Three of our cable customers have asked for the same machine, so I want it in our range: a travelling portal take-up for cable drums. It stands at the end of a rewinding line, picks a drum up off the floor with no loose shaft to thread through it, turns it, and creeps sideways so the cable lays turn beside turn. One operator runs it. We'd build about 30 a year, and I need the build cost near €40,000, without the line's control cabinet.

The drums have 800 to 1,800 mm flanges, are 600 to 1,500 mm wide and weigh up to 6,000 kg, so 3,000 kg at each end. Bores are 80 mm to DIN 46395 (customers bush larger ones down), with a carrier hole of 40 mm or more, 160 to 300 mm from the centre. Drums are rolled in on the floor, and the biggest should hang 100 mm clear. The line pulls with up to 1.5 kN at 60 m/min, with cable up to 30 mm thick on the big drums, whose barrels are a metre across. A full drum must stop within 2 seconds of an emergency stop, and stay up if the power fails. Going from the biggest drum to the smallest should take no more than 10 minutes of machine time.

The site is a dry workshop with two flat rails, 60 mm wide, 1,700 mm apart, heads 10 mm above the floor. The line's cabinet holds the PLC and inverters and gives us 380 V three-phase, with 10.35 kW set aside for motors, and there's air at 0.6 MPa. Stay under 3.3 m high, 3.75 m along the rails when opened right up, and 3 t, because that's what their cranes lift. Guard the drives; the fence round the bay is the site's job.

---

**1. What a six-tonne drum asks**

Each end carries 3,000 kg, or 29.4 kN. The cable adds 1.5 kN × 0.9 m = 1,350 N·m at the rim of the largest drum. At 60 m/min a 1 m barrel turns at 19 rpm, so 30 mm cable needs 9.5 mm/s of sideways travel. Drum centres stand 400 to 900 mm above the floor, and the largest must rise to 1,000.

**2. Two halves that cannot stand alone**

Each half is a base beam on two wheels, a column and a sliding carriage with a pintle. The drive-side load acts 417 mm inward of the wheel line, so a half by itself would tip. A tie at floor level would block the drum, so the tie goes overhead.

A fixed-width portal with long sliding pintles loses. Each pintle would reach 565 mm further, and bending in a 100 mm spindle would rise from 63 to about 230 MPa. So the whole right half rolls, and the tie is a telescope: a 240 mm tube inside a 270 mm one, both S355.

Its worst moment is 29.4 kN × 0.417 m + 9 kN of clamping × 2.34 m = 33 kN·m. That alone is 72 MPa in the inner tube and 41 MPa in the 250 mm column. With the widest drum, the bronze pads at the two ends of the overlap stand 614 mm apart and share the moment as 54 kN at each end.

**3. Gripping 600 to 1,500 mm**

A Tr40 × 7 screw in the telescope moves the right half, giving 570 to 1,700 mm between the pintle shoulders. The narrow end leaves 30 mm for the portal's spring, which I estimate at 11 to 20 mm. The wide end leaves 200 mm to draw the pintles out.

A 35 N·m friction limiter sets the grip: 2π × 35 × 0.29 / 0.007 = 9 kN. The 0.75 kW geared motor closes at 6.6 mm/s.

**4. Lifting without letting go**

Hydraulic cylinders would need a power pack and holding valves, and ball screws run back under load. A Tr55 × 9 trapezoidal screw is about 26% efficient, so it locks itself, and it costs less. It hangs from a thrust bearing on a load cell, so the drum keeps it in tension. A safety nut follows 4 mm below the main nut.

The carriage runs on bronze shoes over hardened C45 strips, cheaper than profile rails. The lower shoe takes up to 37 kN sideways, about 12 MPa at 5 mm/s.

On the heavier right side the lift must overcome:
- drum, 29.4 kN
- carriage and drive, about 5 kN
- shoe friction at 0.15, about 16 kN

That makes about 50 kN. The 1.5 kW motor through 43:1 gives 383 N·m, and 2π × 383 × 0.26 / 0.009 = 69 kN. Controls stop raising at 62 kN. The 475 mm gearmotors stand inside the heads, under the telescope; on top they would bring this portal to 3.38 m.

**5. Turning the drum by its carrier hole**

A friction drive would depend on the flange's condition. A 36 mm sprung pin in a slotted plate uses the carrier hole instead. The flange pushes the pin back, and it springs in as the plate comes round. With the brake's 3,000 N·m at 160 mm radius it bends at about 130 MPa, or 260 in the 60:1 gear, in 42CrMo4. The inverter brakes too, with up to 2,900 N·m in the middle gear, which about doubles both; quenched and tempered, the pin yields at about 750.

The 5.5 kW motor gives 36.5 × 2 (belt) × 30 (gearbox, in the middle of its three gears) × 0.9 = 1,970 N·m, rated as 1,950, at 24 rpm. An in-line motor, 410 mm long, would leave little or nothing of the 350 mm still free along the rails, so the gearbox turns the drive through a right angle and the motor stands on top.

A spring-applied caliper on the motor shaft needs only 50 N·m to give 50 × 2 × 30 = 3,000 N·m at the drum. The price is that the belt lies between brake and drum.

**6. Creeping along the rails**

Four double-flanged wheels with 206 mm treads run on the rails; the worst carries about 29 kN. Flanges 10 mm deep would touch the floor, so these are 7 mm deep and clear it by 3. That is enough to guide: the cable pulls sideways with 1.5 kN, and the empty machine alone holds the wheels down with 26 kN. Rolling 85 kN at a resistance of 0.03 takes 2.6 kN, or 260 N·m at the wheels. The 1.1 kW drive gives 500 N·m and 15.1 mm/s. It drives both left wheels through a chain and a line shaft. A limiter slips at 750 N·m.

**7. Power across a gap that changes**

Supply and control leads come in at one connector on the left beam, with the air beside it. Those for the right half climb the left column and cross in two trays with a drag chain between them. Leads to the drum drive hang in loops long enough for the lowest lift.

**How thirty a year are made**

- Frames: mainly S235 plate, cut by laser, bent where needed and welded. Thirty sets do not pay for casting patterns. Hollow beams, columns and tubes hold the mass down.
- Fits that matter are finished after welding: wheel bearing bores, spindle bearing seats, way seats and the outer tube's bore.
- Wheels, covers and axles: turned. Spindles: sawn from ground 42CrMo4 bar, the driven one with milled key seats.
- Drive guards: 2 mm sheet, mostly DC01; the left beam's covers are 3 mm.
- Bought: motors, gearboxes, lead screws, bearings, chains, belt, brake caliper, sensors and mesh.

**Order of assembly**

1. Weld and bore the base beams; fit wheels, bearings and line shaft.
2. Weld columns and carriages; grind the way seats and bore the bearing seats.
3. Build the spindles into the carriages; grind the spacers to set the bearing preload.
4. Fit ways, guides, carriage and keepers. Lower the lift screw through the head and pass the gearmotor in by the rear hatch.
5. Bolt and dowel the columns to the beams and the tubes to the heads. Cover the left beam's hand holes, mount the traverse drive on the left half, hang the apron over the beam's front end, and bolt the clamp screw's nut into the inner tube.
6. Hang the halves by their lugs and a sling round each tube, and slide the tubes together; fit the mouth pads and clamp drive.
7. Fit drum motor, brake, belt, cables, guards and cages.

**Service**

- Shims under the traverse drive tension its chain; four jack studs tension the belt.
- Nuts, shoes, telescope pads and spindle bearings have grease nipples.
- Hatches in each head open to the lift motor and signal box.
- A locked gate opens to the gear lever, belt and brake.

**Check against the brief**

- 3,000 kg at each end: met on yield in the tube, 72 MPa against 355, and the column, 41 against 235. Fatigue of the turning spindles at their pressed-on bearings, and the welds and bolted joints, have still to be worked out; then every machine is to be tested by proof-loading.
- Widths 600 to 1,500 mm: met, 570 to 1,700 between shoulders.
- Flanges 800 to 1,800 mm, 100 mm clear: met, pintles 383 to 1,103 mm above the floor, 203 mm clear.
- Bore and carrier hole: met, 79.8 mm tip, pin set from 160 to 300 mm. The two pintles replace a loose shaft.
- 1.5 kN at 60 m/min: met on the big drums, 1,950 N·m against 1,350, and 24 rpm against 19. The 15:1 gear gives 48 rpm, for barrels down to 400 mm, but only 975 N·m, enough for flanges up to 1,300 mm. Larger drums, or those over 3,000 kg, miss the speed if their barrels are under 800 mm; we must ask the customers whether they have any. If so, the inverter must run the motor above its rated 1,440 rpm while the barrel is nearly bare, when less torque is needed.
- 30 mm cable: met, 15.1 mm/s against 9.5.
- Stop in 2 s: missed if the belt is lost, and otherwise to be tested. With all 6,000 kg between 0.5 and 0.9 m radius, 3,180 kg·m² × 1.11 rad/s / 3,000 N·m = 1.2 s in the middle gear, plus the valve's delay. The 15:1 gear halves the braking torque, and a full drum would take 2.4 s in it. So the controls, which read the gear switch and load cells, run that gear only up to 3,000 kg: half the load at half the torque, and again 1.2 s. They weigh the drum as it rises and again as it sinks a little, and take the mean, because the shoes' friction of up to 16 kN a side could otherwise hide half of a full drum.
- Power failure: met. The screws lock themselves, and the caliper closes without current or air.
- Drum change in 10 minutes: met, about 6 minutes of motion: 1,300 mm of clamping at 6.6 mm/s and 700 mm of lifting at 5.
- Rails: met, 1,700 mm between wheels, and flanges 3 mm clear of the floor.
- Motors: met, 5.5 + 2 × 1.5 + 1.1 + 0.75 = 10.35 kW, all at 380 V. The caliper is made for the site's 0.6 MPa.
- Height: met, 2,961 mm against 3,300, from the floor to the top of the lugs: 2,958 for the machine, and 3 under its flanges.
- Length along the rails: met, 3,400 mm fully open against 3,750.
- Mass under 3 t: about 2,690 kg, added up from the pieces; to be weighed.
- Guarded drives: missed at one place. A hand could reach the lower traverse sprocket through the left beam's front end, and the line shaft's couplings through its two hand holes, so an apron closes the end and a screwed plate each hole. But the slot in the hood's back, which lets the hood down over the gearmotor's shaft, is 52 mm wide and stays open below the shaft, with the traverse chain 60 mm behind it. A plate must be screwed across it. The turning drum and its drive plate rely on the site's fence.
- One operator: met, one control box on the left cage. That is inside the fence, beside the turning drum, so the controls let the box only jog it. Line speed is started from outside, with the fence's gate interlocked; the site has to wire that gate's switch to the line's cabinet.
- €40,000: not costed. Trapezoidal screws, bronze shoes and laser-cut plate serve it, but bought parts and shop hours have to be priced before release.

One trade-off I don't accept: a lost belt also loses the brake. The controls compare motor and drum speeds, but that can't stop the drum. Disc and caliper must move to the gearbox's input shaft, where 3,000 / 30 = 100 N·m is needed: a caliper twice as strong. The pulley stands only 5 mm off the gearbox, so a longer shaft, a stay for the caliper and a guard round the disc have still to be worked out.

Still open: only the controls keep the two lifts level, stopping both when they differ by 2 mm. Whether the pintles keep hold of the drum if that stop fails must be worked out. The portal's spring has to be measured before the grip limits are set.

The model that follows still has the brake on the motor shaft and the open slot in the hood's back. We can't release it until the brake is moved, the slot is closed and the open points above are settled.

design.py (build123d, millimetres) builds the pieces and their assembly, and ends with product, the parts list, where each made piece names the folder of its shop programs. Its other words: bodies: what moves as one, the first standing still; joins: how the copies of a body hold; joints: a tree, each at 0 in the pose drawn; stops: copies that meet at the end of a range; couples: gears, screws, belts and cables; rolls: how it runs on the floor; springs: their two ends; cables: drawn only; order: each copy with the way it comes from, and how far; show: about six seconds of the product at work; along: threaded on before the wire is fixed; slings: cloth or cord fast to two bodies; carries: the load of its use; yearly: how many are made in a year; spec: the ratings, loads, sizes and flows of such a product; drives: what moves each axis; tools: tool points with their payload; unit: two parts of one bought reducer or screw; tolerances: datums, sizes and fits that matter, by piece. Part 1 of 5:

FILE: design.py
"""Portal take-up 1800: picks up a cable drum between two pintles, turns it, and travels along to lay the cable."""
import math
from functools import cache

from build123d import *


# ---------------------------------------------------------------- sizes
LEFT, RIGHT = -1, 1
SIDES = (LEFT, RIGHT)
SPAN = 1640  # column centres, as the portal stands
PITCH = {4: 0.7, 5: 0.8, 6: 1, 8: 1.25, 10: 1.5, 12: 1.75, 14: 1.5, 16: 2, 18: 1, 20: 2.5, 48: 1.5}  # fine: M14 for air, M18 for proximity switches, M48 for the pin holder
CLEAR = {4: 4.5, 5: 5.5, 6: 6.6, 8: 9, 10: 11, 12: 13.5, 16: 17.5, 20: 22}
KEYS = {22: (6, 6, 3.5), 28: (8, 7, 4), 38: (10, 8, 5), 45: (14, 9, 5.5), 54: (16, 10, 6), 100: (28, 16, 10)}  # DIN 6885: shaft: width, height, seat depth
SWITCH_D, SWITCH_L, OVERRUN = 18, 50, 5  # proximity switches, and the travel that is left after them
NIPPLE_D, NIPPLE_TAP, GREASE_WAY = 6, 8, 4  # grease nipples M6 to DIN 71412 and DIN 3405, and their cross holes


def grid(xs, ys):
    return [(x, y) for y in ys for x in xs]


def circle_of(pcd, count=4, first=45, at=(0, 0)):
    return [(at[0] + pcd / 2 * math.cos(a), at[1] + pcd / 2 * math.sin(a)) for a in (math.radians(first + k * 360 / count) for k in range(count))]


# Base beams
BEAM_W, BEAM_TOP, BEAM_GAP = 280, 260, 15
BEAM_FRONT, BEAM_REAR = -1130, 970
SIDE_T, TOP_T = 15, 12
BEAM_IN, BEAM_UNDER = BEAM_W / 2 - SIDE_T, BEAM_TOP - TOP_T
HAND_HOLES, HAND_HOLE_D = [(0, -550), (0, 685)], 90
HAND_COVER, HAND_COVER_SCREWS = (130, 110), [(-55, 0), (55, 0)]  # on the left beam, over the line shaft's couplings
APRON_L, APRON_SCREWS = 36, grid((-100, 0, 100), (BEAM_FRONT + 18,))  # the apron closes the left beam's front end
BEAM_COVER_SCREWS = APRON_SCREWS + [(x + at, y) for x, y in HAND_HOLES for at, _ in HAND_COVER_SCREWS]
# z = 0 is the lowest point of the wheels' flanges, 3 over the floor
# The site's track has flat rails 60 x 20 with their heads at z = 7; near each end stands a steel cam, 3 higher than the heads, and beyond it a buffer
LUG_Y, LUG_L, LUG_W, LUG_T, LUG_HOLE, SWITCH_DROP = -1080, 50, 44, 12, 26, 12
LUG_Z = BEAM_GAP + SWITCH_DROP  # the switch's face is level with the beam's lower edges, and both pass 5 over the cam
PLUG_Y, PLUG_Z, PLUG_WINDOW = 450, 180, (170, 50)  # the supply connector on the left beam's outer side
PLUG_SCREWS = grid((-110, 110), (-45, 45))
AIR_INLET, AIR_THREAD = (PLUG_Y + 165, PLUG_Z + 25), 14
VALVE, VALVE_SCREWS, VALVE_COIL_AT = (40, 90, 40), [(0, -32), (0, 32)], 60  # the brake valve, over the air inlet
DIAPHRAGM_YS = (-128, 115)  # under the column's walls

# Wheels and their bearings
WHEEL_YS, WHEEL_Z = (-890, 810), 110
TREAD_D, TREAD_W, WHEEL_W, RIM_D = 206, 64, 96, 220  # for the flat rails; the flanges pass 3 over the floor
BAY, BULKHEAD_T, BULKHEAD_HOLE = 104, 25, (85, 98)
WHEEL_SEAT, STUB_D, STUB_END = 54, 45, 148
WHEEL_BEARING = (50, 90, 28)  # 22210, sealed
AXLE_SEATS = (WHEEL_SEAT - 0.02, WHEEL_BEARING[0] + 0.02, STUB_D - 0.02)  # g6, m6, g6
WHEEL_KEY_L, STUB_KEY_L, STUB_KEY_AT = 80, 56, 118
COVER_D, COVER_T, COVER_SCREWS, AXLE_FLOAT = 140, 12, circle_of(115), 1
HUB_L, HUB_D, HUB_FLANGE_T, HUB_SET_AT, HUB_BOLTS = 50, 77, 15, 17, circle_of(110)
HUB_FACE = STUB_END + 3  # the hubs stand proud of the axles, and are slid up to the line shaft before their set screws are tightened
LINE_D, LINE_WALL, LINE_FLANGE_T = 60, 5, 12
LINE_L = WHEEL_YS[1] - WHEEL_YS[0] - 2 * (HUB_FACE + LINE_FLANGE_T)

# Traverse drive
TRAVERSE_CHAIN = (25.4, 15.88, 17, 16, 14)  # ISO 606 16B: pitch, roller, inner width, teeth, pitches between the shafts
TRAVERSE_CHAIN_Y, SPROCKET_HUB, SPROCKET_SET_AT, SLIP_HUB_SET_AT = -1025, 42, 30, 60
TRAVERSE_Z = WHEEL_Z + TRAVERSE_CHAIN[0] * TRAVERSE_CHAIN[4]
TRAVERSE_NOSE, TRAVERSE_FOOT_T = -945, 22
DRIVE_PAD_W, DRIVE_PAD_YS, DRIVE_PAD_T = 260, (-890, -620), 20
SHIM_W, SHIM_T = 50, 5  # the shims under the drive's feet set the chain's tension
DRIVE_Z = BEAM_TOP + DRIVE_PAD_T + SHIM_T
DRIVE_BOLT_X, DRIVE_BOLT_YS = 105, (-860, -650)
DRIVE_BOLTS = grid((-DRIVE_BOLT_X, DRIVE_BOLT_X), DRIVE_BOLT_YS)
SHEET_T = 2
HOOD_Y, HOOD_L, HOOD_HALF, HOOD_FOOT, HOOD_SHOULDER, HOOD_SLOPE = -1075, 125, 92, 26, 238, 40
HOOD_CORNER_R, HOOD_CROWN_R = 24, 68
HOOD_SCREWS = grid((-107, 107), (HOOD_Y + 25, HOOD_Y + HOOD_L - 25))

# Columns and heads
COLUMN, WALL, WALL_R, PLATE_T = 250, 10, 12, 20
HALF = COLUMN / 2
FOOT_W, FOOT_YS = 270, (-195, 230)
FOOT_Z, COLUMN_Z, COLUMN_TOP = BEAM_TOP + PLATE_T, BEAM_TOP + 2 * PLATE_T, 2020
FOOT_BOLTS = grid((-102, -34, 34, 102), (-162,)) + grid((-28, 28), (152, 198))
FOOT_DOWELS, FOOT_DOWEL_D = [(-75, 212), (75, 212)], 16
FOOT_DRAINS = grid((-75, 75), (-45, 65))  # they also hold the plate while it is bored
STRIP_W = 40  # the U's legs end this far short of the rear plate, so that they clear the brake's ram
CABLE_Y, CABLE_SLOT = -101, (190, 24)  # the cable way up each column
FRONT_HOLE_D, FRONT_HOLE_Z, SIDE_HOLE_D, SIDE_HOLE_Y, SIDE_HOLE_Z = 90, 445, 60, -15, 1490
HEAD_Z, HEAD_TOP, HEAD_FRONT, HEAD_LIP, HEAD_TOP_T = COLUMN_TOP + PLATE_T, 2890, -315, 70, 12
DUCT_W, DUCT_DEEP, DUCT_T = 185, 55, 5
DUCT_FRONT = HEAD_FRONT - DUCT_DEEP
WEB_Y, WEB_WINDOW, WEB_WINDOW_Z = -242, (100, 36), 2210  # the web's rear face; web and back carry the portal's corner moment as shear walls
HATCH, HATCH_OPENING, HATCH_Z, HATCH_SCREWS = (244, 564), (196, 550), 2330, grid((-107, 107), (-225, 0, 225))  # the lift gearmotor passes here; the seams under it are dressed flush
SIDE_HATCH, SIDE_OPENING, SIDE_HATCH_AT, SIDE_HATCH_SCREWS = (160, 360), (120, 320), (-162, 2235), grid((-70, 70), (-135, 0, 135))  # to its front bolts, its terminals and the signal box
VENT, VENT_ZS = (150, 8), [way * z for way in (-1, 1) for z in range(160, 250, 20)]  # for its cooling air
LID, LID_T, TOP_OPENING, TOP_SCREWS = (184, 184), 3, 170, grid((-78, 78), (-78, 78))  # over the lift screw
EYE_W, EYE_H, EYE_HOLE, EYE_UP = 80, 56, 26, 26  # two lifting lugs on each head, for shackles of 2 t

# Lifts
PINTLE_Y, PINTLE_Z, LIFT_RANGE = 330, 850, (-470, 250)
SCREW_Y, LIFT_SCREW_D, LIFT_LEAD, LIFT_STUB, LIFT_STUB_L = 10, 55, 9, 38, 55  # Tr55 x 9
BUSH_D, BUSH_BORE = 45, 35
THRUST_D, THRUST_FLANGE, THRUST_BORE, THRUST_SCREWS = 110, 160, 90, circle_of(134, first=0)
THRUST_BEARING, RADIAL_BEARING, LIFT_LOCK_NUT = (45, 85, 28), (40, 90, 23), (40, 65, 22)  # 51309, 6308, KMT 8
CELL_BORE, CELL_H, CELL_RIM, CELL_LEAD_AT, COLLAR_T, THRUST_FLOOR_T, LIFT_SPIGOT_L = 58, 25, 4, 37, 10, 20, 5
CELL_SEAT = -95  # heights from the head's floor
THRUST_SEAT = CELL_SEAT + CELL_H
COLLAR_Z = THRUST_SEAT + THRUST_BEARING[2]
RADIAL_SEAT, THRUST_PORT_Z, THRUST_WINDOW_D = COLLAR_Z + COLLAR_T, (THRUST_SEAT + COLLAR_Z) / 2, 30
LIFT_THREAD_Z = RADIAL_SEAT + RADIAL_BEARING[2]
LIFT_STUB_Z = LIFT_THREAD_Z + LIFT_LOCK_NUT[2]
COUPLING_KEY_L, COUPLING_KEY_Z = 50, LIFT_STUB_Z + LIFT_STUB_L / 2
SEAT, SEAT_BOLTS = 190, grid((-78, 78), (-78, 78))
LIFT_FLANGE_T, LIFT_HOLLOW_D = 18, 60
LIFT_NUT = (72, 110, 18, 120, 90)  # body, flange, flange thickness, length, screw circle
NUT_PORT_UP, LONG_NIPPLE_L, LONG_NIPPLE_HOLE = 70, 200, 14  # the nut is greased from behind the carriage
SAFETY_PIN_D, SAFETY_PINS = 5, circle_of(64, 2, 0)
GUIDE_L, GUIDE_W, GUIDE_H, KEEPER_W, KEEPER_H, GRIND = 1300, 35, 40, 60, 25, 0.2
GUIDE_X, GUIDE_SCREWS = HALF - GUIDE_W / 2, [55 + 170 * k for k in range(8)]
GUIDE_DOWEL_D, GUIDE_DOWEL_L, GUIDE_DOWELS = 16, 60, [20, *(z + 85 for z in GUIDE_SCREWS[:-1]), GUIDE_L - 20]  # they take the pintle's side thrust
GUIDE_DOWEL_SEAT = GUIDE_DOWEL_D - 0.02  # P7, so that the column keeps its dowels
WAY_BAR, WAY_GRIND, WAY_SEAT_DEEP = 12, 0.3, 0.4  # the hardened ways lie in seats that are ground after welding
WAY_SEAT_Y, WAY_SEAT_X, WAY_SEAT_TOP = HALF - WAY_SEAT_DEEP, HALF - KEEPER_W - 2, COLUMN_Z + GUIDE_L + 2
WAY_Y = WAY_SEAT_Y + WAY_BAR - 2 * WAY_GRIND
SLIDE_W, SLIDE_T, SLIDE_ZS = 160, 28, (-55, 470)  # heights from the pintle axis
SLIDE_L, SLIDE_Y = SLIDE_ZS[1] - SLIDE_ZS[0], WAY_Y + GUIDE_H / 2
SHOE_L, SHOE_WEB, SHOE_REACH, SHOE_PLAY, SHOE_SCREWS = 90, 10, 20, 0.2, (-25, 25)
SHOE_ZS, SHOE_GROOVE, SHOE_PORTS = (SHOE_L / 2, SLIDE_L - SHOE_L / 2), SLIDE_T + 0.1, [(-53, 0), (53, 0)]
TONGUE_W, TONGUE_T, TONGUE_Z, TONGUE_NOSE, RIB_T, RIB_TOP = 110, 25, 150, -50, 15, 330
NECK_H = 45
STOP_BLOCK_W, STOP_BLOCK_DEEP, STOP_BLOCK_L = 30, 40, 50  # on the slide plate, under the tongue and over its ribs
STOP_BLOCK_ZS = (TONGUE_Z - STOP_BLOCK_L, RIB_TOP)
SLOT_W, SLOT_R = 116, 40  # the column's twist flows round the slot's corners
SLOT_ZS = (PINTLE_Z + LIFT_RANGE[0] + STOP_BLOCK_ZS[0], PINTLE_Z + LIFT_RANGE[1] + STOP_BLOCK_ZS[1] + STOP_BLOCK_L)
LIFT_SWITCH_ZS = (PINTLE_Z + LIFT_RANGE[0] + SLIDE_ZS[0] + OVERRUN, PINTLE_Z + LIFT_RANGE[1] + SLIDE_ZS[1] - OVERRUN)
LIFT_SWITCH_Y = SLIDE_Y - SLIDE_T / 2 - 4

# Spindles: places along the drum axis count inward from the column's centre
BOX, BOX_WALL, BLOCK_T, BLOCK_R, BLOCK_HOLE = 190, 10, 50, 10, 136
BOX_ENDS = {LEFT: (-125, 200), RIGHT: (-185, 225)}
SPINDLE_D, SPINDLE_BEARING, SPINDLE_SINK = 100, (100, 150, 32), 3  # 32020
SPINDLE_SHANK, SPINDLE_SEAT = SPINDLE_D - 0.04, SPINDLE_D + 0.02  # f6 where hubs and sleeves slide on; m6 under the cones, to which the bar is bought ground
SPINDLE_LEAD_IN = (0.4, 2)  # deep and long
CAP_D, CAP_T, CAP_SCREWS, SEAL = 186, 16, circle_of(168), (115, 140, 12)
SLEEVE_L, END_WASHER_D, END_WASHER_T, END_WASHER_GAP = 53, 130, 15, 4  # the spindle ends short of its washer
CONE_SPACER_D, CONE_SPACER_WALL, CONE_SEAT = 110, 4.5, SPINDLE_SINK + SPINDLE_BEARING[2]
BLOCK_PORT_Z = -(CONE_SEAT + BLOCK_T) / 2  # grease enters at the rollers' small ends
PINTLE_D, PINTLE_BODY, PINTLE_L, TIP_D, SOCKET, BOLT_SEAT = 130, 70, 150, 79.8, 47, 90  # the tip enters a DIN 46395 drum bore of 80; slip-on adaptors for larger bores are left out
ARM_T, ARM_HUB_R, ARM_END_R, ARM_SLOT, ARM_SLOT_W, DRIVE_PIN_AT = 50, 135, 55, (145, 315), 50.2, 225  # the pin is set from radius 160 to 300
ARM_HOLES = [*circle_of(200), (210, 58), (210, -58)]  # for a puller and for the mill's screws
DRIVE_PIN_D, DRIVE_PIN_L, PIN_PLAY, PIN_POCKET = 36, 130, 0.15, (22, 35)  # for carrier holes of 40 and more
PIN_TRAVEL = DRIVE_PIN_L - PINTLE_BODY  # off its hole, the drum's flange pushes it back to the pintle's shoulder
HOLDER_D, HOLDER_L, HOLDER_THREAD, HOLDER_WASHER_T, HOLDER_NUT = 90, PINTLE_BODY - 4, 48, 8, (75, 24)
TENON_D, TENON_FLATS, TENON_L, PIN_BOLT_D, PIN_BOLT_L = 58, 50, ARM_T - 2, 10, 120
HOLDER_TAIL = PIN_POCKET[1] - PIN_BOLT_L
PIN_SPRING = {"wire": 1.6, "outer": 20, "active_coils": 13, "free_length": 120, "fitted_length": PIN_TRAVEL + PIN_POCKET[1]}  # 21 N fitted, 70 N pushed home
ARM_AT, ARM_KEY_SEAT = BOX_ENDS[RIGHT][1] - SPINDLE_SINK + SLEEVE_L, ARM_T + KEYS[SPINDLE_D][0]
PINTLE_AT = {LEFT: BOX_ENDS[LEFT][1] - SPINDLE_SINK + SLEEVE_L, RIGHT: ARM_AT + ARM_T}
SLEEVE_END = {side: BOX_ENDS[side][0] + SPINDLE_SINK - SLEEVE_L for side in SIDES}
HOLLOW_L, HOLLOW_D, GEAR_KEY_L, GEAR_KEY_AT = 280, 130, 160, -380  # the gearbox's hollow shaft
WASHER_AT = {LEFT: SLEEVE_END[LEFT], RIGHT: SLEEVE_END[RIGHT] - HOLLOW_L}
SPINDLE_ENDS = {side: (WASHER_AT[side] + END_WASHER_GAP, PINTLE_AT[side] + SOCKET) for side in SIDES}
ENCODER_SCREWS, ENCODER_STUB, ENCODER_AT, TETHER_AT = circle_of(70), 12, 31, 105
DRUM_WIDTH = SPAN - sum(PINTLE_AT.values()) - 2 * PINTLE_BODY
CLAMP_RANGE = (570 - DRUM_WIDTH, 1700 - DRUM_WIDTH)  # drums 600 to 1500 wide, 30 to grip the narrowest and 200 to draw the pintles

# Drum drive: places from the gearbox's face on the drum axis
GEAR_GAP, GEAR_BUSH_D = 5, 40  # the gearbox rides on the spindle, clear of its plate, and rubber bushes take only its torque
GEARBOX_X = SPAN / 2 - BOX_ENDS[RIGHT][0] + GEAR_GAP
GEARBOX_W, GEARBOX_YS, GEARBOX_ZS = 320, (-170, 220), (-270, 180)
GEAR_PLATE, GEAR_BOLTS, GEAR_PLATE_HOLES = 350, grid((-135, 135), (-135, 0, 135)), grid((-50, 50), (-135, 135))  # the small holes are for the mill's screws
GEAR_SWITCH = (250, -185)  # it reads the gear that is engaged
MOTOR_X, MOTOR_Z, MOTOR_SHOULDER, INPUT_Z = 160, 374, 210, -150
MOTOR_D, MOTOR_H, MOTOR_SHAFT, MOTOR_SHAFT_L, MOTOR_JOURNAL, MOTOR_FOOT_T = 260, 132, 38, 80, 45, 15  # IEC 132S
MOTOR_BOLTS = grid((-108, 108), (MOTOR_SHOULDER - 89, MOTOR_SHOULDER - 229))
JACK_STUDS, JACK_DEPTH, JACK_L = grid((-130, 130), (-95, 175)), 25, 120
MOTOR_PLATE_T, MOTOR_PLATE_XS, MOTOR_PLATE_YS = 15, (-195, 155), (-120, 197)
BELT_Y, PULLEY_W, PULLEYS, BELT_RIBS, RIB_PITCH, PULLEY_SET_AT = 265, 50, (112, 224), 3, 15, 0  # SPA
DISC_D, DISC_T, DISC_Y, DISC_HUB_L, DISC_SET_AT = 250, 10, 210, 30, 20
STAY_T, STAY_Y, STAY_R, STAY_FOOT_W, CALIPER_ANGLE, CALIPER_SCREWS = 20, 192, 186, 30, 120, [(160, -28), (160, 28)]
MOTOR_FACE_Y, DISC_GUARD_R, DISC_GUARD_DEEP, DISC_GUARD_GAP = MOTOR_SHOULDER - 10, 135, 31, 66  # the gap passes the caliper's jaws
DISC_GUARD_SCREWS = circle_of(165)[1:]  # in the motor's IEC B14 face
BELT_REACH, BELT_GUARD_RS, BELT_GUARD_ZS = MOTOR_Z - INPUT_Z, (150, 140), (40, 130)
BELT_BACK_Y, BELT_BACK_SCREWS = 235, [(-50, INPUT_Z), (50, INPUT_Z), (0, sum(BELT_GUARD_ZS) / 2)]  # on the gearbox's bosses
SPACER_D, SPACER_WALL, SPACER_L, TIE_D = 20, 5, 100, 22
BELT_GUARD_DEEP = GEARBOX_YS[1] + SPACER_L - BELT_BACK_Y - SHEET_T

# Telescope and clamp drive
TUBE_Y, TUBE_Z = -95, 2735
OUTER_D, OUTER_WALL, OUTER_XS = 270, 10, (-595, 1085)  # cold-drawn cylinder tube
INNER_D, INNER_WALL, INNER_END = 240, 12, 684
TUBE_GRIND, TUBE_LEAD_IN = 0.15, (0.3, 3)  # ground off the inner tube, and honed out of the outer after welding, which leaves the pads 0.3 of play
INNER_R, OUTER_BORE_R = INNER_D / 2 - TUBE_GRIND, OUTER_D / 2 - OUTER_WALL + TUBE_GRIND
FLANGE, TUBE_SEAT_T, CHEEK_HOLE = (396, 320), 25, 284  # the tubes are bolted to the heads' outer faces
FLANGE_X = SPAN / 2 + HALF + TUBE_SEAT_T
FLANGE_BOLTS, FLANGE_DOWELS, FLANGE_DOWEL_D = grid((-165, 165), (-125, 125)) + grid((-100, 100), (-135, 135)), [(172, -50), (172, 50)], 12
PAD_L, PAD_T, PAD_ARC, PAD_ANGLES, PAD_FIXINGS, PAD_PIN_D = 90, 5, 82, (45, 135, 225, 315), (-20, 20), 10
PAD_PIN_SEAT = PAD_PIN_D - 0.02  # P7, so that the tube keeps its pins
TUBE_KEY_W, TUBE_KEY_T, TUBE_KEY_XS = 16, 4, (-945, 585)
PLUG_WELD, PLUG_WELD_PITCH = (40, 8), 100
CLAMP_SCREW_D, CLAMP_LEAD, CLAMP_STUB, CLAMP_NUT = 40, 7, 22, (63, 95, 16, 73, 78)  # Tr40 x 7
NUT_PLATE_T, STOP_WASHER_T, CLAMP_BEARING = 25, 10, (30, 62, 17.25)  # 30206
CLAMP_SHIM, CLAMP_COVER_T, CLAMP_COVER_SPIGOT = (50, 62, 0.5), 10, 2  # DIN 988; its thickness is chosen for 0.03 to 0.08 of end play
CLAMP_HOUSING_D, CLAMP_FLANGE_D, CLAMP_FLANGE_T, CLAMP_HOUSING_SCREWS = 85, 125, 12, circle_of(104)
DRIVE_FACE = OUTER_XS[1] + PLATE_T
CLAMP_SEAT = DRIVE_FACE + CLAMP_FLANGE_T - 2 * CLAMP_BEARING[2] - CLAMP_SHIM[2] - CLAMP_COVER_SPIGOT
CLAMP_STOPS = (INNER_END + CLAMP_NUT[2] - CLAMP_RANGE[0], INNER_END + CLAMP_NUT[2] - CLAMP_NUT[3] - CLAMP_RANGE[1])
CLAMP_SWITCH_XS = (INNER_END - CLAMP_RANGE[1] + OVERRUN, INNER_END - CLAMP_RANGE[0] - OVERRUN)
PORT_X, PORT_D = 400, 25  # the clamp is run until its nut's nipple stands at this port, and the piston pads at theirs
PAD_NIPPLE_XS = (OUTER_XS[0] + PAD_L / 2, PORT_X - (CLAMP_NUT[2] + PAD_L) / 2)
CLAMP_CHAIN, CLAMP_CHAIN_X, CLAMP_TILT = (19.05, 12.07, 11.7, 20, 27), 1170, 8.5  # ISO 606 12B
CLAMP_REACH = CLAMP_CHAIN[0] * CLAMP_CHAIN[4]
CLAMP_MOTOR_BOLTS, CLAMP_GUARD_RS, CLAMP_GUARD_AT = circle_of(160), (130, 110), (190, 330)
GUARD_CAP_D, GUARD_CAP_L = 130, 80
CLAMP_SCREW_END, CLAMP_ENCODER_L, CLAMP_ENCODER_SCREWS = CLAMP_CHAIN_X + 70, 37, [(-15, 0), (15, 0)]  # the encoder in the cap reads a magnet on the screw's end
CLAMP_SPIGOT, CLAMP_OUTPUT_D, LIMITER_SET_AT = 110, 28, -22
CLAMP_SLACK, LARGE_WASHER_T = 5, 4  # the motor shifts in its holes to tension the chain
SHELF_T, SHELF_Z, SHELF_XS, SHELF_YS = 12, 2548, (900, 950), (-600, -375, -215)

# Trays and drag chain
TRAY_W, TRAY_H, TRAY_T, TRAY_GAP = 130, 60, 3, 4  # the gap lets the lower tray pass the left duct
TRAY_XS, TRAY_Z = {LEFT: (-855, 305), RIGHT: (-440, 885)}, {LEFT: 2790, RIGHT: 2525}
BRACKET_T, BRACKET_H, BRACKET_XS = 8, 70, (-25, 55)
WINDOW, WINDOW_R, WINDOW_UP, NOTCH_L, NOTCH_UP = (90, 36), 17, 30, 150, 14  # where the cables pass between duct and tray
LINK, LINK_H, CHAIN_W, CHAIN_Y, CHAIN_START = 62.5, 40, 87, -455.5, 281
LINK_HEADINGS = [0, 0, -19, -17, -19, -18, -18, -60, -100, -140, -169] + [180] * 4 + [171] * 4 + [180] * 6
REST_W, REST_H, REST_WALL, REST_XS = 60, 40, 6, (-295, 110)
CHAIN_SCREW_YS = (-16, 16)

# Cages and operator box
TUBE, TUBE_WALL, TUBE_R = 40, 2, 4
CAGE_ZS, CAGE_YS = (BEAM_TOP, 1610), (-50, 950)
CAGE_X, CAGE_INNER_X, CAGE_FRONT_X = {LEFT: -1070, RIGHT: 1500}, 700, 985
CAGE_TIE_ZS, CAGE_BOLT_XS = (420, 1540), (-72, 72)
BOLT_SLEEVE_D, BOLT_SLEEVE_WALL, BOLT_SLEEVE_L = 20, 4, 45
MESH_PITCH, WIRE, MESH_YS = 50, 4, (CAGE_YS[0] - 13, CAGE_YS[1] + 13)
MID_RAIL_Z = 885
GATE_TUBE, GATE_GAP, GATE_ZS, GATE_FACE = 25, 8, (322, 1562), CAGE_YS[1] + TUBE / 2  # the right cage's rear is a gate, to the gear lever, belt and brake
GATE_XS = (CAGE_INNER_X + TUBE / 2 + GATE_GAP, CAGE_X[RIGHT] - TUBE / 2 - GATE_GAP)
HINGE_D, HINGE_L, HINGE_ZS = 16, 80, (500, 1380)
LOCK_Z, LOCK_L, LOCK_W, LOCK_SCREWS, LOCK_PAD_T, ACTUATOR_L, ACTUATOR_SCREWS = 990, 180, 40, [(0, -75), (0, 75)], 10, 100, [(0, -35), (0, 35)]
STOP_BOX_UP, STOP_BOX_L, STOP_BOX_SCREWS, LOCK_GRIP = 190, 100, [(0, -38), (0, 38)], 32  # above the lock
DESK_X, DESK_ZS, DESK_W, DESK_DEEP, DESK_FLANGE = -885, (970, 1290), 220, 70, 24
DESK_SCREWS = grid((-124, 124), (DESK_ZS[0] + 30, DESK_ZS[1] - 30))
DISPLAY_Z, DISPLAY, DISPLAY_SCREWS, BUTTONS = 1195, (190, 135), grid((-85, 85), (-76, 76)), [(-70, 1050), (0, 1050), (70, 1050)]
DESK_GLAND, GLAND_D = (-BUTTONS[2][0], -DESK_DEEP / 2), 16
SIGNAL_Z, SIGNAL_SCREWS, SOCKET_XS, SOCKET_ROWS, SOCKET_H = 2110, [(-80, 0), (80, 0)], range(-55, 56, 22), (-15, 15), 35  # the signal box on each web
LEAD_HOLE_D, LEAD_HOLES, GROMMET_T = 12, [(-102, TUBE_Z), (102, TUBE_Z), (102, TUBE_Z - 30)], 2  # in the head's back, for the clamp's switches and encoder
EARTH, EARTH_LUG_T, EARTH_WASHER_T = (0, -170), 1.5, 0.8  # on each head's floor

# The way that a piece's own z points
UP, DOWN = Location(), Rot(180, 0, 0)
FRONT, REAR = Plane.XZ.location, Plane((0, 0, 0), (-1, 0, 0), (0, 1, 0)).location
EAST, WEST = Plane.YZ.location, Plane((0, 0, 0), (0, 1, 0), (-1, 0, 0)).location
STAND, HANG = (Align.CENTER, Align.CENTER, Align.MIN), (Align.CENTER, Align.CENTER, Align.MAX)
CUT = Mode.SUBTRACT


# ---------------------------------------------------------------- features that many pieces share
def panel(xs, ys, r=0, mode=Mode.ADD):
    """A rectangle between two x and two y, in the open sketch."""
    with Locations(((xs[0] + xs[1]) / 2, (ys[0] + ys[1]) / 2)):
        size = abs(xs[1] - xs[0]), abs(ys[1] - ys[0])
        RectangleRounded(*size, r, mode=mode) if r else Rectangle(*size, mode=mode)


def about(size, at=0):
    return at - size / 2, at + size / 2


def pierce(d, points=((0, 0),)):
    """Through holes in the open sketch."""
    with Locations(*points):
        Circle(d / 2, mode=CUT)


def holes(d, points, depth, face=UP):
    """Holes that go into the open part from a face."""
    with Locations(*[face * Pos(*p) for p in points]):
        Cylinder(d / 2, depth, align=HANG, mode=CUT)


def tapped(d, points, depth, face=UP):
    holes(d, points, depth, face)
    holes(d - PITCH[d], points, depth + 3 * PITCH[d], face)


def grease_port(points, depth, face=UP):
    """Tapped for a nipple; the tap drill goes on as the passage."""
    holes(NIPPLE_D, points, NIPPLE_TAP, face)
    holes(NIPPLE_D - PITCH[NIPPLE_D], points, depth, face)


def countersunk(d, points, depth, face=UP):
    """For ISO 10642 heads, which end 0.5 under the face."""
    holes(CLEAR[d], points, depth, face)
    with Locations(*[face * Pos(*p) for p in points]):
        Cone(d / 2, 1.12 * d + 0.5, 0.62 * d + 0.5, align=HANG, mode=CUT)


def block(xs, ys, zs, mode=Mode.ADD):
    with Locations(tuple(sum(pair) / 2 for pair in (xs, ys, zs))):
        Box(*[abs(b - a) for a, b in (xs, ys, zs)], mode=mode)


def rod(d, zs, at=(0, 0), face=UP, mode=Mode.ADD):
    with Locations(face * Pos(*at, min(zs))):
        Cylinder(d / 2, abs(zs[1] - zs[0]), align=STAND, mode=mode)


def half_section(corners, lead=0.5):
    """The section of a turned piece from (diameter, z) corners, anticlockwise; square outside corners get a lead-in."""
    points, outline = [Vector(d / 2, z) for d, z in corners], []
    for before, here, after in zip(points[-1:] + points, points, points[1:] + points[:1]):
        a, b = here - before, after - here
        if lead and here.X > 0 and a.normalized().cross(b.normalized()).Z > 0.99 and min(a.length, b.length) >= 2 * lead + 0.5:
            outline += [here - a.normalized() * lead, here + b.normalized() * lead]
        else:
            outline.append(here)
    return Plane.XZ * Face(Wire.make_polygon(outline))


def ring_section(bore, d, zs, lead=0.5):
    return half_section([(bore, zs[0]), (d, zs[0]), (d, zs[1]), (bore, zs[1])], lead)


def wrapped(circles):
    """The outline that a band takes round (x, y, radius) circles, anticlockwise."""
    normals = [math.atan2(b[1] - a[1], b[0] - a[0]) - math.acos((a[2] - b[2]) / math.dist(a[:2], b[:2])) for a, b in zip(circles, circles[1:] + circles[:1])]
    on = lambda c, angle: (c[0] + c[2] * math.cos(angle), c[1] + c[2] * math.sin(angle))
    edges = []
    for k, c in enumerate(circles):
        start, end = normals[k - 1], normals[k]
        edges += [Edge.make_three_point_arc(on(c, start), on(c, start + (end - start) % math.tau / 2), on(c, end)),
                  Edge.make_line(on(c, end), on(circles[(k + 1) % len(circles)], end))]
    return Face(Wire(edges))


def folded(start, heading, legs, t):
    """The section of bent sheet. legs: (flat length, angle to the left, inside radius); the metal lies left of the path."""
    here, way, under, over = Vector(*start), Vector(1, 0).rotate(Axis.Z, heading), [], []
    left = lambda v: v.rotate(Axis.Z, 90)
    ends = [Edge.make_line(here, here + left(way) * t)]
    for flat, angle, radius in legs:
        if flat:
            under.append(Edge.make_line(here, here + way * flat))
            over.append(Edge.make_line(here + left(way) * t, here + way * flat + left(way) * t))
            here += way * flat
        if angle:
            centre = here + left(way) * (radius + t if angle > 0 else -radius)
            for edges, point in ((under, here), (over, here + left(way) * t)):
                edges.append(Edge.make_three_point_arc(*[centre + (point - centre).rotate(Axis.Z, angle * k / 2) for k in range(3)]))
            here, way = centre + (here - centre).rotate(Axis.Z, angle), way.rotate(Axis.Z, angle)
    return Face(Wire.combine(ends + under + over + [Edge.make_line(here, here + left(way) * t)])[0])


def channel(width, deep, t, r, start=None):
    """Start, heading, legs and thickness of a U that opens toward +y, with its back on y = 0."""
    return start or (-width / 2, deep), -90, [(deep - r - t, 90, r), (width - 2 * (r + t), 90, r), (deep - r - t, 0, 0)], t


def keyway_top(d):
    return d / 2 + KEYS[d][1] - KEYS[d][2] + 0.3


def keyway(d, zs, way=1):
    """Through a hub's bore, toward +x or -x."""
    block((0, way * keyway_top(d)), about(KEYS[d][0]), zs, CUT)


def key_outline(d, length, z):
    """A round-ended key's plan on the floor of its seat, toward +x."""
    return Plane.YZ.offset(d / 2 - KEYS[d][2]) * Pos(0, z) * Face(Wire([
        Edge.make_line((w := KEYS[d][0] / 2, w - length / 2), (w, length / 2 - w)), Edge.make_three_point_arc((w, length / 2 - w), (0, length / 2), (-w, length / 2 - w)),
        Edge.make_line((-w, length / 2 - w), (-w, w - length / 2)), Edge.make_three_point_arc((-w, w - length / 2), (0, -length / 2), (w, w - length / 2))]))


def key_seat(d, length, z, way=1):
    extrude(Rot(0, 0, 90 - 90 * way) * key_outline(d, length, z), KEYS[d][1], dir=(way, 0, 0), mode=CUT)


def fitted_key(d, length, z):
    extrude(key_outline(d, length, z), KEYS[d][1], dir=(1, 0, 0))


def set_screw_place(d, z):
    """A set screw M8 x 16 whose tip bears on a shaft, square to the keyway."""
    return Pos(0, d / 2 + 16, z) * REAR


def set_screw_hole(outside, bore, z):
    holes(8, [(0, 0)], (outside - bore) / 2 + 3, Pos(0, outside / 2, z) * REAR)


# ---------------------------------------------------------------- base beams and wheels
def beam_side(window):
    with BuildPart() as p:
        with BuildSketch():
            panel((BEAM_FRONT, BEAM_REAR), (BEAM_GAP, BEAM_UNDER))
            if window:
                panel(about(PLUG_WINDOW[0], PLUG_Y), about(PLUG_WINDOW[1], PLUG_Z), 15, CUT)
                pierce(6, [(PLUG_Y + y, PLUG_Z + z) for y, z in PLUG_SCREWS])
                pierce(AIR_THREAD + 2, [AIR_INLET])
                pierce(5, [(AIR_INLET[0] + y, AIR_INLET[1] + z) for y, z in VALVE_SCREWS])
        extrude(amount=SIDE_T)
    return p.part


def make_beam_side():
    return beam_side(False)


def make_connector_side():
    return beam_side(True)


def cable_slot():
    panel(about(CABLE_SLOT[0]), about(CABLE_SLOT[1], CABLE_Y), 10, CUT)


def beam_top(side):
    with BuildPart() as p:
        with BuildSketch():
            panel(about(BEAM_W), (BEAM_FRONT, BEAM_REAR))
            pierce(HAND_HOLE_D, HAND_HOLES)
            pierce(24, FOOT_BOLTS)  # room under the foot bolts' tips
            pierce(10, [(x, CAGE_YS[1]) for x in CAGE_BOLT_XS])
            cable_slot()
            if side == LEFT:
                panel(about(170), about(56, TRAVERSE_CHAIN_Y), 8, CUT)  # the chain's way down
                pierce(6, HOOD_SCREWS + BEAM_COVER_SCREWS)
        extrude(amount=TOP_T)
    return p.part


def make_left_beam_top():
    return beam_top(LEFT)


def make_right_beam_top():
    return beam_top(RIGHT)


def make_hand_hole_cover():
    return service_cover(HAND_COVER, HAND_COVER_SCREWS)


def make_beam_apron():
    """Hangs before the lower sprocket; its bend keeps it 3 off the beam's end."""
    t = LID_T
    with BuildPart() as p:
        extrude(folded((APRON_L, t), 180, [(APRON_L, 90, t), (BEAM_TOP - BEAM_GAP - t, 0, 0)], t), BEAM_W, dir=(0, 0, 1))
        holes(CLEAR[6], [(BEAM_FRONT - y, BEAM_W / 2 + x) for x, y in APRON_SCREWS], t, Pos(0, t) * REAR)
    return p.part


def make_bulkhead():
    with BuildPart() as p:
        with BuildSketch():
            panel((-BEAM_IN, BEAM_IN), (BEAM_GAP - WHEEL_Z, BEAM_UNDER - WHEEL_Z))
            pierce(WHEEL_BEARING[1])
            pierce(8, COVER_SCREWS)
            pierce(28, grid((-BULKHEAD_HOLE[0], BULKHEAD_HOLE[0]), BULKHEAD_HOLE[1:]))  # for cables
        extrude(amount=BULKHEAD_T)
        chamfer([e for e in p.edges().group_by(Axis.Z)[-1].filter_by(GeomType.CIRCLE) if e.radius > 40], 1)
    return p.part


def make_diaphragm():
    """Keeps the beam square under the column; the line shaft goes in from below, and cables pass above it."""
    with BuildPart() as p:
        with BuildSketch():
            panel((-BEAM_IN, BEAM_IN), (BEAM_GAP, BEAM_UNDER))
            with Locations((0, 0)):
                SlotCenterToCenter(2 * WHEEL_Z, LINE_D + 12, 90, mode=CUT)
            panel(about(CABLE_SLOT[0]), (PLUG_Z - 12, PLUG_Z + 38), 10, CUT)
        extrude(amount=TOP_T)
    return p.part


def make_column_pad():
    with BuildPart() as p:
        with BuildSketch():
            panel(about(FOOT_W), FOOT_YS, 5)
            pierce(20, FOOT_BOLTS)
            pierce(FOOT_DOWEL_D, FOOT_DOWELS)
            pierce(60, [(0, SCREW_Y)])
            cable_slot()
        extrude(amount=PLATE_T)
    return p.part


def make_drive_pad():
    with BuildPart() as p:
        with BuildSketch():
            panel(about(DRIVE_PAD_W), DRIVE_PAD_YS, 5)
            pierce(16, DRIVE_BOLTS)
        extrude(amount=DRIVE_PAD_T)
    return p.part


def make_drive_shim():
    """Its slots are open, so that it slides in under a slackened foot."""
    with BuildPart() as p:
        with BuildSketch():
            panel(about(SHIM_W), DRIVE_PAD_YS, 5)
            with Locations(*grid((-SHIM_W / 2,), DRIVE_BOLT_YS)):
                SlotCenterToCenter(SHIM_W, CLEAR[16], mode=CUT)
        extrude(amount=SHIM_T)
    return p.part


def make_switch_lug():
    with BuildPart() as p:
        with BuildSketch():
            panel((0, LUG_L), about(LUG_W))
            pierce(SWITCH_D, [(LUG_HOLE, 0)])
        extrude(amount=LUG_T)
    return p.part


def make_wheel():
    """Double-flanged, with a hardened tread; its bosses run between the bearings' inner rings."""
    hub, rim, tread = BAY / 2 - 0.2, WHEEL_W / 2, TREAD_W / 2
    with BuildPart() as p:
        revolve(half_section([(WHEEL_SEAT, -hub), (65, -hub), (65, -rim), (RIM_D, -rim), (RIM_D, -tread), (TREAD_D, -tread), (TREAD_D, tread),
                              (RIM_D, tread), (RIM_D, rim), (65, rim), (65, hub), (WHEEL_SEAT, hub)], 1), Axis.Z)
        keyway(WHEEL_SEAT, (-hub, hub))
    return p.part


def axle(stubs):
    """stubs: the ends, -1 or 1, that stand out through the covers."""
    (middle, seat, stub), shoulder, end = AXLE_SEATS, BAY / 2, BAY / 2 + WHEEL_BEARING[2] + 1
    half = lambda e: [(middle, e * shoulder), (seat, e * shoulder), (seat, e * end)] + (
        [(stub, e * end), (stub, e * STUB_END), (0, e * STUB_END)] if e in stubs else [(0, e * end)])
    with BuildPart() as p:
        revolve(half_section(half(-1)[::-1] + half(1)), Axis.Z)
        key_seat(WHEEL_SEAT, WHEEL_KEY_L, 0)
        for e in stubs:
            key_seat(STUB_D, STUB_KEY_L, e * STUB_KEY_AT)
    return p.part


def make_front_drive_axle():
    return axle((-1, 1))


def make_rear_drive_axle():
    return axle((1,))


def make_idler_axle():
    return axle(())


def wheel_cover(bore):
    """Its recess centres on the outer ring, which stands proud of the bulkhead."""
    recess, deep = WHEEL_BEARING[1] + 0.1, WHEEL_BEARING[2] - BULKHEAD_T + AXLE_FLOAT
    with BuildPart() as p:
        revolve(half_section([(bore, deep + 2), (80, deep + 2), (80, deep), (recess, deep), (recess, 0), (COVER_D, 0), (COVER_D, COVER_T), (bore, COVER_T)]), Axis.Z)
        holes(CLEAR[8], COVER_SCREWS, COVER_T, Pos(0, 0, COVER_T))
    return p.part


def make_blind_cover():
    return wheel_cover(0)


def make_open_cover():
    return wheel_cover(STUB_D + 1)


def make_coupling_hub():
    flange = HUB_L - HUB_FLANGE_T
    with BuildPart() as p:
        revolve(half_section([(STUB_D, 0), (HUB_D, 0), (HUB_D, flange), (COVER_D, flange), (COVER_D, HUB_L), (STUB_D, HUB_L)], 1), Axis.Z)
        keyway(STUB_D, (0, HUB_L))
        holes(10, HUB_BOLTS, HUB_FLANGE_T, Pos(0, 0, HUB_L))
        set_screw_hole(HUB_D, STUB_D, HUB_SET_AT)
    return p.part


def round_tube(d, wall, length):
    with BuildPart() as p:
        revolve(ring_section(d - 2 * wall, d, (0, length), 0), Axis.Z)
    return p.part


def make_line_shaft():
    return round_tube(LINE_D, LINE_WALL, LINE_L)


def make_line_flange():
    with BuildPart() as p:
        with BuildSketch():
            Circle(COVER_D / 2)
            pierce(CLEAR[10], HUB_BOLTS)
            pierce(20)
        extrude(amount=LINE_FLANGE_T)
    return p.part


def hood_section():
    """A foot, a side, a shoulder, the crown, and down again."""
    t, slope = SHEET_T, math.radians(HOOD_SLOPE)
    shoulder, crown = (HOOD_CORNER_R + t) * math.tan((math.pi / 2 - slope) / 2), (HOOD_CROWN_R + t) * math.tan(slope)
    foot, upright, roof = HOOD_FOOT - t, HOOD_SHOULDER - 2 * t - shoulder, HOOD_HALF / math.cos(slope) - shoulder - crown
    return (-HOOD_HALF - HOOD_FOOT, 0), 0, [(foot, 90, t), (upright, HOOD_SLOPE - 90, HOOD_CORNER_R), (roof, -2 * HOOD_SLOPE, HOOD_CROWN_R),
                                            (roof, HOOD_SLOPE - 90, HOOD_CORNER_R), (upright, 90, t), (foot, 0, 0)], t


def make_hood_band():
    with BuildPart() as p:
        extrude(folded(*hood_section()), HOOD_L, dir=(0, 0, 1))
        holes(CLEAR[6], [(-x, HOOD_Y + HOOD_L - y) for x, y in HOOD_SCREWS], SHEET_T, Pos(0, SHEET_T) * REAR)
    return p.part


def hood_wall(slot):
    with BuildPart() as p:
        with BuildSketch() as s:
            Polygon((-HOOD_HALF, 0), (HOOD_HALF, 0), (HOOD_HALF, HOOD_SHOULDER), (0, HOOD_SHOULDER + HOOD_HALF * math.tan(math.radians(HOOD_SLOPE))), (-HOOD_HALF, HOOD_SHOULDER), align=None)
            shoulders, crown = s.vertices().group_by(Axis.Y)[1:]
            fillet(crown, HOOD_CROWN_R + SHEET_T)
            fillet([v for v in s.vertices() if abs(v.Y - HOOD_SHOULDER) < 0.01], HOOD_CORNER_R + SHEET_T)
            if slot:
                with Locations((0, 0)):
                    SlotCenterToCenter(2 * (TRAVERSE_Z - BEAM_TOP), STUB_D + 7, 90, mode=CUT)
        extrude(amount=SHEET_T)
    return p.part


def make_hood_front():
    return hood_wall(False)


def make_hood_back():
    return hood_wall(True)


# ---------------------------------------------------------------- columns and heads
def make_foot_plate():
    with BuildPart() as p:
        with BuildSketch():
            panel(about(FOOT_W), FOOT_YS, 5)
            pierce(CLEAR[20], FOOT_BOLTS)
            pierce(FOOT_DOWEL_D, FOOT_DOWELS)
            pierce(BUSH_D, [(0, SCREW_Y)])
            pierce(CLEAR[6], FOOT_DRAINS)
            cable_slot()
        extrude(amount=PLATE_T)
    return p.part


SHELL_SECTION = channel(COLUMN, COLUMN - PLATE_T - STRIP_W, WALL, WALL_R, (-HALF, HALF - PLATE_T - STRIP_W))


def column_shell(side):
    with BuildPart() as p:
        extrude(folded(*SHELL_SECTION), COLUMN_TOP - COLUMN_Z, dir=(0, 0, 1))
        holes(FRONT_HOLE_D, [(0, FRONT_HOLE_Z - COLUMN_Z)], WALL, Pos(0, -HALF) * FRONT)
        holes(SIDE_HOLE_D, [(SIDE_HOLE_Y, SIDE_HOLE_Z - COLUMN_Z)], WALL, Pos(HALF, 0) * EAST)
        holes(10, [(CAGE_YS[0], z - COLUMN_Z) for z in CAGE_TIE_ZS], WALL, Pos(HALF if side == RIGHT else WALL - HALF, 0) * EAST)
    return p.part


def make_left_column_shell():
    return column_shell(LEFT)


def make_right_column_shell():
    return column_shell(RIGHT)


def make_column_strip():
    with BuildPart() as p:
        Box(WALL, STRIP_W, COLUMN_TOP - COLUMN_Z, align=STAND)
    return p.part


def make_column_back():
    """Carries the guides; the ends of its slot are the lift's hard stops."""
    with BuildPart() as p:
        with BuildSketch():
            panel(about(COLUMN), (COLUMN_Z, COLUMN_TOP))
            panel(about(SLOT_W), SLOT_ZS, SLOT_R, CUT)
            pierce(12, grid((-GUIDE_X, GUIDE_X), [COLUMN_Z + z for z in GUIDE_SCREWS]))
            pierce(GUIDE_DOWEL_SEAT, grid((-GUIDE_X, GUIDE_X), [COLUMN_Z + z for z in GUIDE_DOWELS]))
            pierce(SWITCH_D, grid((0,), LIFT_SWITCH_ZS))
            pierce(THRUST_WINDOW_D, [(0, HEAD_Z + THRUST_PORT_Z)])
        extrude(amount=PLATE_T)
        with BuildSketch():
            for side in SIDES:
                panel((side * WAY_SEAT_X, side * COLUMN), (0, WAY_SEAT_TOP))
        extrude(amount=WAY_SEAT_DEEP, mode=CUT)
    return p.part


def head_plan():
    with BuildSketch() as s:
        panel(about(COLUMN), (HEAD_FRONT, HALF))
        fillet(s.vertices().group_by(Axis.Y)[0], WALL_R + WALL)
        panel(about(DUCT_W), (DUCT_FRONT, HEAD_FRONT))
        fillet(s.vertices().group_by(Axis.Y)[0], 2 * DUCT_T)
    return s.sketch


def make_head_floor():
    with BuildPart() as p:
        with BuildSketch():
            add(head_plan())
            pierce(THRUST_D + 0.6, [(0, SCREW_Y)])
            pierce(8, [(x, SCREW_Y + y) for x, y in THRUST_SCREWS] + [EARTH])
            cable_slot()
        extrude(amount=PLATE_T)
    return p.part


def make_motor_seat():
    with BuildPart() as p:
        with BuildSketch():
            RectangleRounded(SEAT, SEAT, 5)
            pierce(THRUST_FLANGE + 2)
            pierce(10, SEAT_BOLTS)
        extrude(amount=PLATE_T)
    return p.part


CHEEK_FLAT, LIP_FLAT = HALF - HEAD_FRONT - WALL_R - WALL, HEAD_LIP - WALL_R - WALL
CHEEK_SECTIONS = {LEFT: ((-HALF, HALF), -90, [(CHEEK_FLAT, 90, WALL_R), (LIP_FLAT, 0, 0)], WALL),
                  RIGHT: ((HALF - HEAD_LIP, HEAD_FRONT), 0, [(LIP_FLAT, 90, WALL_R), (CHEEK_FLAT, 0, 0)], WALL)}


def cheek(side, hatch=False):
    outside = Pos(HALF if side == RIGHT else WALL - HALF, 0) * EAST
    with BuildPart() as p:
        extrude(folded(*CHEEK_SECTIONS[side]), HEAD_TOP - HEAD_Z, dir=(0, 0, 1))
        holes(CHEEK_HOLE, [(TUBE_Y, TUBE_Z - HEAD_Z)], WALL, outside)
        if hatch:
            middle = outside * Pos(SIDE_HATCH_AT[0], SIDE_HATCH_AT[1] - HEAD_Z)
            with BuildSketch(Plane(middle)):
                RectangleRounded(*SIDE_OPENING, 30)
            extrude(amount=-WALL, mode=CUT)
            holes(6, SIDE_HATCH_SCREWS, WALL, middle)
    return p.part


def make_left_cheek():
    return cheek(LEFT)


def make_right_cheek():
    return cheek(RIGHT)


def make_left_outer_cheek():
    return cheek(LEFT, hatch=True)


def make_right_outer_cheek():
    return cheek(RIGHT, hatch=True)


def make_head_back():
    with BuildPart() as p:
        with BuildSketch():
            panel(about(COLUMN - 2 * WALL), (HEAD_Z, HEAD_TOP))
            panel(about(HATCH_OPENING[0]), about(HATCH_OPENING[1], HATCH_Z), 30, CUT)
            pierce(6, [(x, HATCH_Z + z) for x, z in HATCH_SCREWS])
            pierce(LEAD_HOLE_D, LEAD_HOLES)
        extrude(amount=PLATE_T)
    return p.part


def make_head_web():
    with BuildPart() as p:
        with BuildSketch():
            panel(about(COLUMN - 2 * WALL), (HEAD_Z, HEAD_TOP))
            panel(about(WEB_WINDOW[0]), about(WEB_WINDOW[1], WEB_WINDOW_Z), 15, CUT)
            pierce(5, [(x, SIGNAL_Z + z) for x, z in SIGNAL_SCREWS])
        extrude(amount=WALL)
    return p.part


def make_head_top():
    with BuildPart() as p:
        with BuildSketch():
            add(head_plan())
            pierce(TOP_OPENING, [(0, SCREW_Y)])  # the lift screw and its housing go in here
            pierce(6, [(x, SCREW_Y + y) for x, y in TOP_SCREWS])
        extrude(amount=HEAD_TOP_T)
    return p.part


def make_lifting_lug():
    """A half of the portal hangs by these, and by a sling round its tube, until the tubes are joined."""
    with BuildPart() as p:
        with BuildSketch() as s:
            panel(about(EYE_W), (0, EYE_H))
            fillet(s.vertices().group_by(Axis.Y)[-1], EYE_H - EYE_UP)
            pierce(EYE_HOLE, [(0, EYE_UP)])
        extrude(amount=PLATE_T)
    return p.part


def service_cover(size, screws, vents=()):
    with BuildPart() as p:
        with BuildSketch():
            RectangleRounded(*size, 8)
            pierce(CLEAR[6], screws)
            for z in vents:
                panel(about(VENT[0]), about(VENT[1], z), 3, CUT)
        extrude(amount=LID_T)
    return p.part


def make_hatch():
    return service_cover(HATCH, HATCH_SCREWS, VENT_ZS)


def make_side_hatch():
    return service_cover(SIDE_HATCH, SIDE_HATCH_SCREWS)


def make_lid():
    return service_cover(LID, TOP_SCREWS)


DUCT_SECTION = channel(DUCT_W, DUCT_DEEP, DUCT_T, DUCT_T)


def duct(side):
    with BuildPart() as p:
        extrude(folded(*DUCT_SECTION), HEAD_TOP - HEAD_Z, dir=(0, 0, 1))
        with BuildSketch(Plane.XZ):
            panel(about(WINDOW[0]), about(WINDOW[1], TRAY_Z[side] + WINDOW_UP - HEAD_Z), WINDOW_R)
        extrude(amount=-DUCT_T, mode=CUT)
    return p.part


def make_left_duct():
    return duct(LEFT)


def make_right_duct():
    return duct(RIGHT)


def tube_plate(t, hole, bolts, rear=FLANGE[0] / 2):
    with BuildPart() as p:
        with BuildSketch():
            panel((-FLANGE[0] / 2, rear), about(FLANGE[1]), 15)
            pierce(hole)
            pierce(bolts, FLANGE_BOLTS)
            pierce(FLANGE_DOWEL_D, FLANGE_DOWELS)
        extrude(amount=t)
    return p.part


def make_tube_seat():
    """It spans from the head's web to its back."""
    return tube_plate(TUBE_SEAT_T, OUTER_D + 7, 16, HALF - TUBE_Y)

def chain_pins():
    """The drag chain's pivots (x, z), from the upper tray to the lower."""
    pins = [(CHAIN_START, TRAY_Z[LEFT] + TRAY_T + LINK_H / 2)]
    for heading in LINK_HEADINGS:
        pins.append((pins[-1][0] + LINK * math.cos(math.radians(heading)), pins[-1][1] + LINK * math.sin(math.radians(heading))))
    bed = TRAY_Z[RIGHT] + TRAY_T + REST_H + LINK_H / 2
    return [(x, max(z, bed) if k >= len(pins) - 7 else max(z, bed - REST_H)) for k, (x, z) in enumerate(pins)]


CHAIN_ENDS = {LEFT: chain_pins()[0][0] - 12, RIGHT: chain_pins()[-1][0] - 12}
TRAY_SECTION = channel(TRAY_W, TRAY_H, TRAY_T, TRAY_T)
TRAY_Y = DUCT_FRONT - TRAY_GAP - TRAY_W / 2


def tray(side):
    length = TRAY_XS[side][1] - TRAY_XS[side][0]
    with BuildPart() as p:
        extrude(folded(*TRAY_SECTION), length, dir=(0, 0, 1))
        block((0, TRAY_W), (NOTCH_UP, TRAY_H), (0, NOTCH_L) if side == LEFT else (length - NOTCH_L, length), CUT)
        if side == LEFT:
            holes(CLEAR[6], [(CHAIN_Y + y - TRAY_Y, CHAIN_ENDS[LEFT] - TRAY_XS[LEFT][0]) for y in CHAIN_SCREW_YS], TRAY_T, FRONT)
    return p.part


def make_upper_tray():
    return tray(LEFT)


def make_lower_tray():
    return tray(RIGHT)


def box_section(w, h, wall, r):
    with BuildSketch() as s:
        RectangleRounded(w, h, r)
        RectangleRounded(w - 2 * wall, h - 2 * wall, r - wall, mode=CUT)
    return s.sketch


def make_chain_rest():
    with BuildPart() as p:
        extrude(box_section(REST_W, REST_H, REST_WALL, REST_WALL + 2), REST_XS[1] - REST_XS[0])
        holes(6, [(y, CHAIN_ENDS[RIGHT] - REST_XS[0]) for y in CHAIN_SCREW_YS], REST_WALL, Pos(0, REST_H / 2) * REAR)
    return p.part


def make_tray_bracket():
    tip = 10 - TRAY_W - TRAY_GAP
    with BuildPart() as p:
        with BuildSketch():
            Polygon((0, 0), (tip, 0), (tip, -12), (-15, -BRACKET_H), (0, -BRACKET_H), align=None)
        extrude(amount=BRACKET_T)
    return p.part


# ---------------------------------------------------------------- lifts
def guide_bar(xs, ys, dowel_hole=0):
    """Its screws stand on x = 0; the face that the shoes run on is hardened and ground."""
    with BuildPart() as p:
        with BuildSketch():
            panel(xs, ys)
        extrude(amount=GUIDE_L)
        holes(CLEAR[12], grid((0,), GUIDE_SCREWS), ys[1] - ys[0], Pos(0, ys[1]) * REAR)
        if dowel_hole:
            holes(dowel_hole, grid((0,), GUIDE_DOWELS), ys[1] - ys[0], Pos(0, ys[1]) * REAR)
    return p.part


def make_way_strip():
    return guide_bar((GUIDE_W / 2 - KEEPER_W, GUIDE_W / 2), (WAY_SEAT_Y - WAY_Y, 0), CLEAR[GUIDE_DOWEL_D])


def make_guide_strip():
    """Set to a gauge on the welded column, which is then drilled and reamed through it."""
    return guide_bar((GRIND - GUIDE_W / 2, GUIDE_W / 2), (0, GUIDE_H), GUIDE_DOWEL_D)


def make_keeper():
    return guide_bar((GUIDE_W / 2 - KEEPER_W, GUIDE_W / 2), (0, KEEPER_H - GRIND))


def make_slide_plate():
    """A nipple at each corner feeds the shoe beside it."""
    with BuildPart() as p:
        Box(SLIDE_W, SLIDE_T, SLIDE_L, align=STAND)
        for end in (DOWN, Pos(0, 0, SLIDE_L)):
            grease_port(SHOE_PORTS, SHOE_L / 2 + 5, end)
        for turn in (0, 180):
            edge = Rot(0, 0, turn) * Pos(SLIDE_W / 2, 0) * EAST
            tapped(8, [(0, z + dz) for z in SHOE_ZS for dz in SHOE_SCREWS], 18, edge)
            holes(GREASE_WAY, grid((0,), SHOE_ZS), SLIDE_W / 2 - SHOE_PORTS[1][0], edge)
        holes(LONG_NIPPLE_HOLE, [(0, TONGUE_Z + NUT_PORT_UP - SLIDE_ZS[0])], SLIDE_T, Pos(0, SLIDE_T / 2) * REAR)
    return p.part


def make_shoe():
    """A bronze channel over the slide plate's edge; z = 0 is the floor of its groove. Its cross holes lead grease to all three running faces."""
    with BuildPart() as p:
        block(about(GUIDE_H - 2 * SHOE_PLAY), about(SHOE_L), (-SHOE_REACH, SHOE_WEB))
        block(about(SHOE_GROOVE), about(SHOE_L), (-SHOE_REACH, 0), CUT)
        countersunk(8, grid((0,), SHOE_SCREWS), SHOE_WEB, Pos(0, 0, SHOE_WEB))
        holes(GREASE_WAY, [(0, 0)], SHOE_WEB, Pos(0, 0, SHOE_WEB))
        holes(GREASE_WAY, [(0, SHOE_WEB / 2)], GUIDE_H, Pos(GUIDE_H / 2, 0) * EAST)
    return p.part


def make_neck():
    with BuildPart() as p:
        Box(TONGUE_W, NECK_H, SLIDE_L, align=STAND)
        holes(LONG_NIPPLE_HOLE, [(0, TONGUE_Z + NUT_PORT_UP - SLIDE_ZS[0])], NECK_H, Pos(0, NECK_H / 2) * REAR)
    return p.part


def make_carriage_plate():
    with BuildPart() as p:
        with BuildSketch():
            panel(about(COLUMN), SLIDE_ZS, 5)
            pierce(LONG_NIPPLE_HOLE, [(0, TONGUE_Z + NUT_PORT_UP)])
        extrude(amount=PLATE_T)
    return p.part


def make_gusset():
    high = SLIDE_ZS[1] - BOX / 2
    with BuildPart() as p:
        with BuildSketch():
            Polygon((0, 0), (BOX - 20, 0), (BOX - 20, 15), (15, high - 5), (0, high - 5), align=None)
        extrude(amount=PLATE_T)
    return p.part
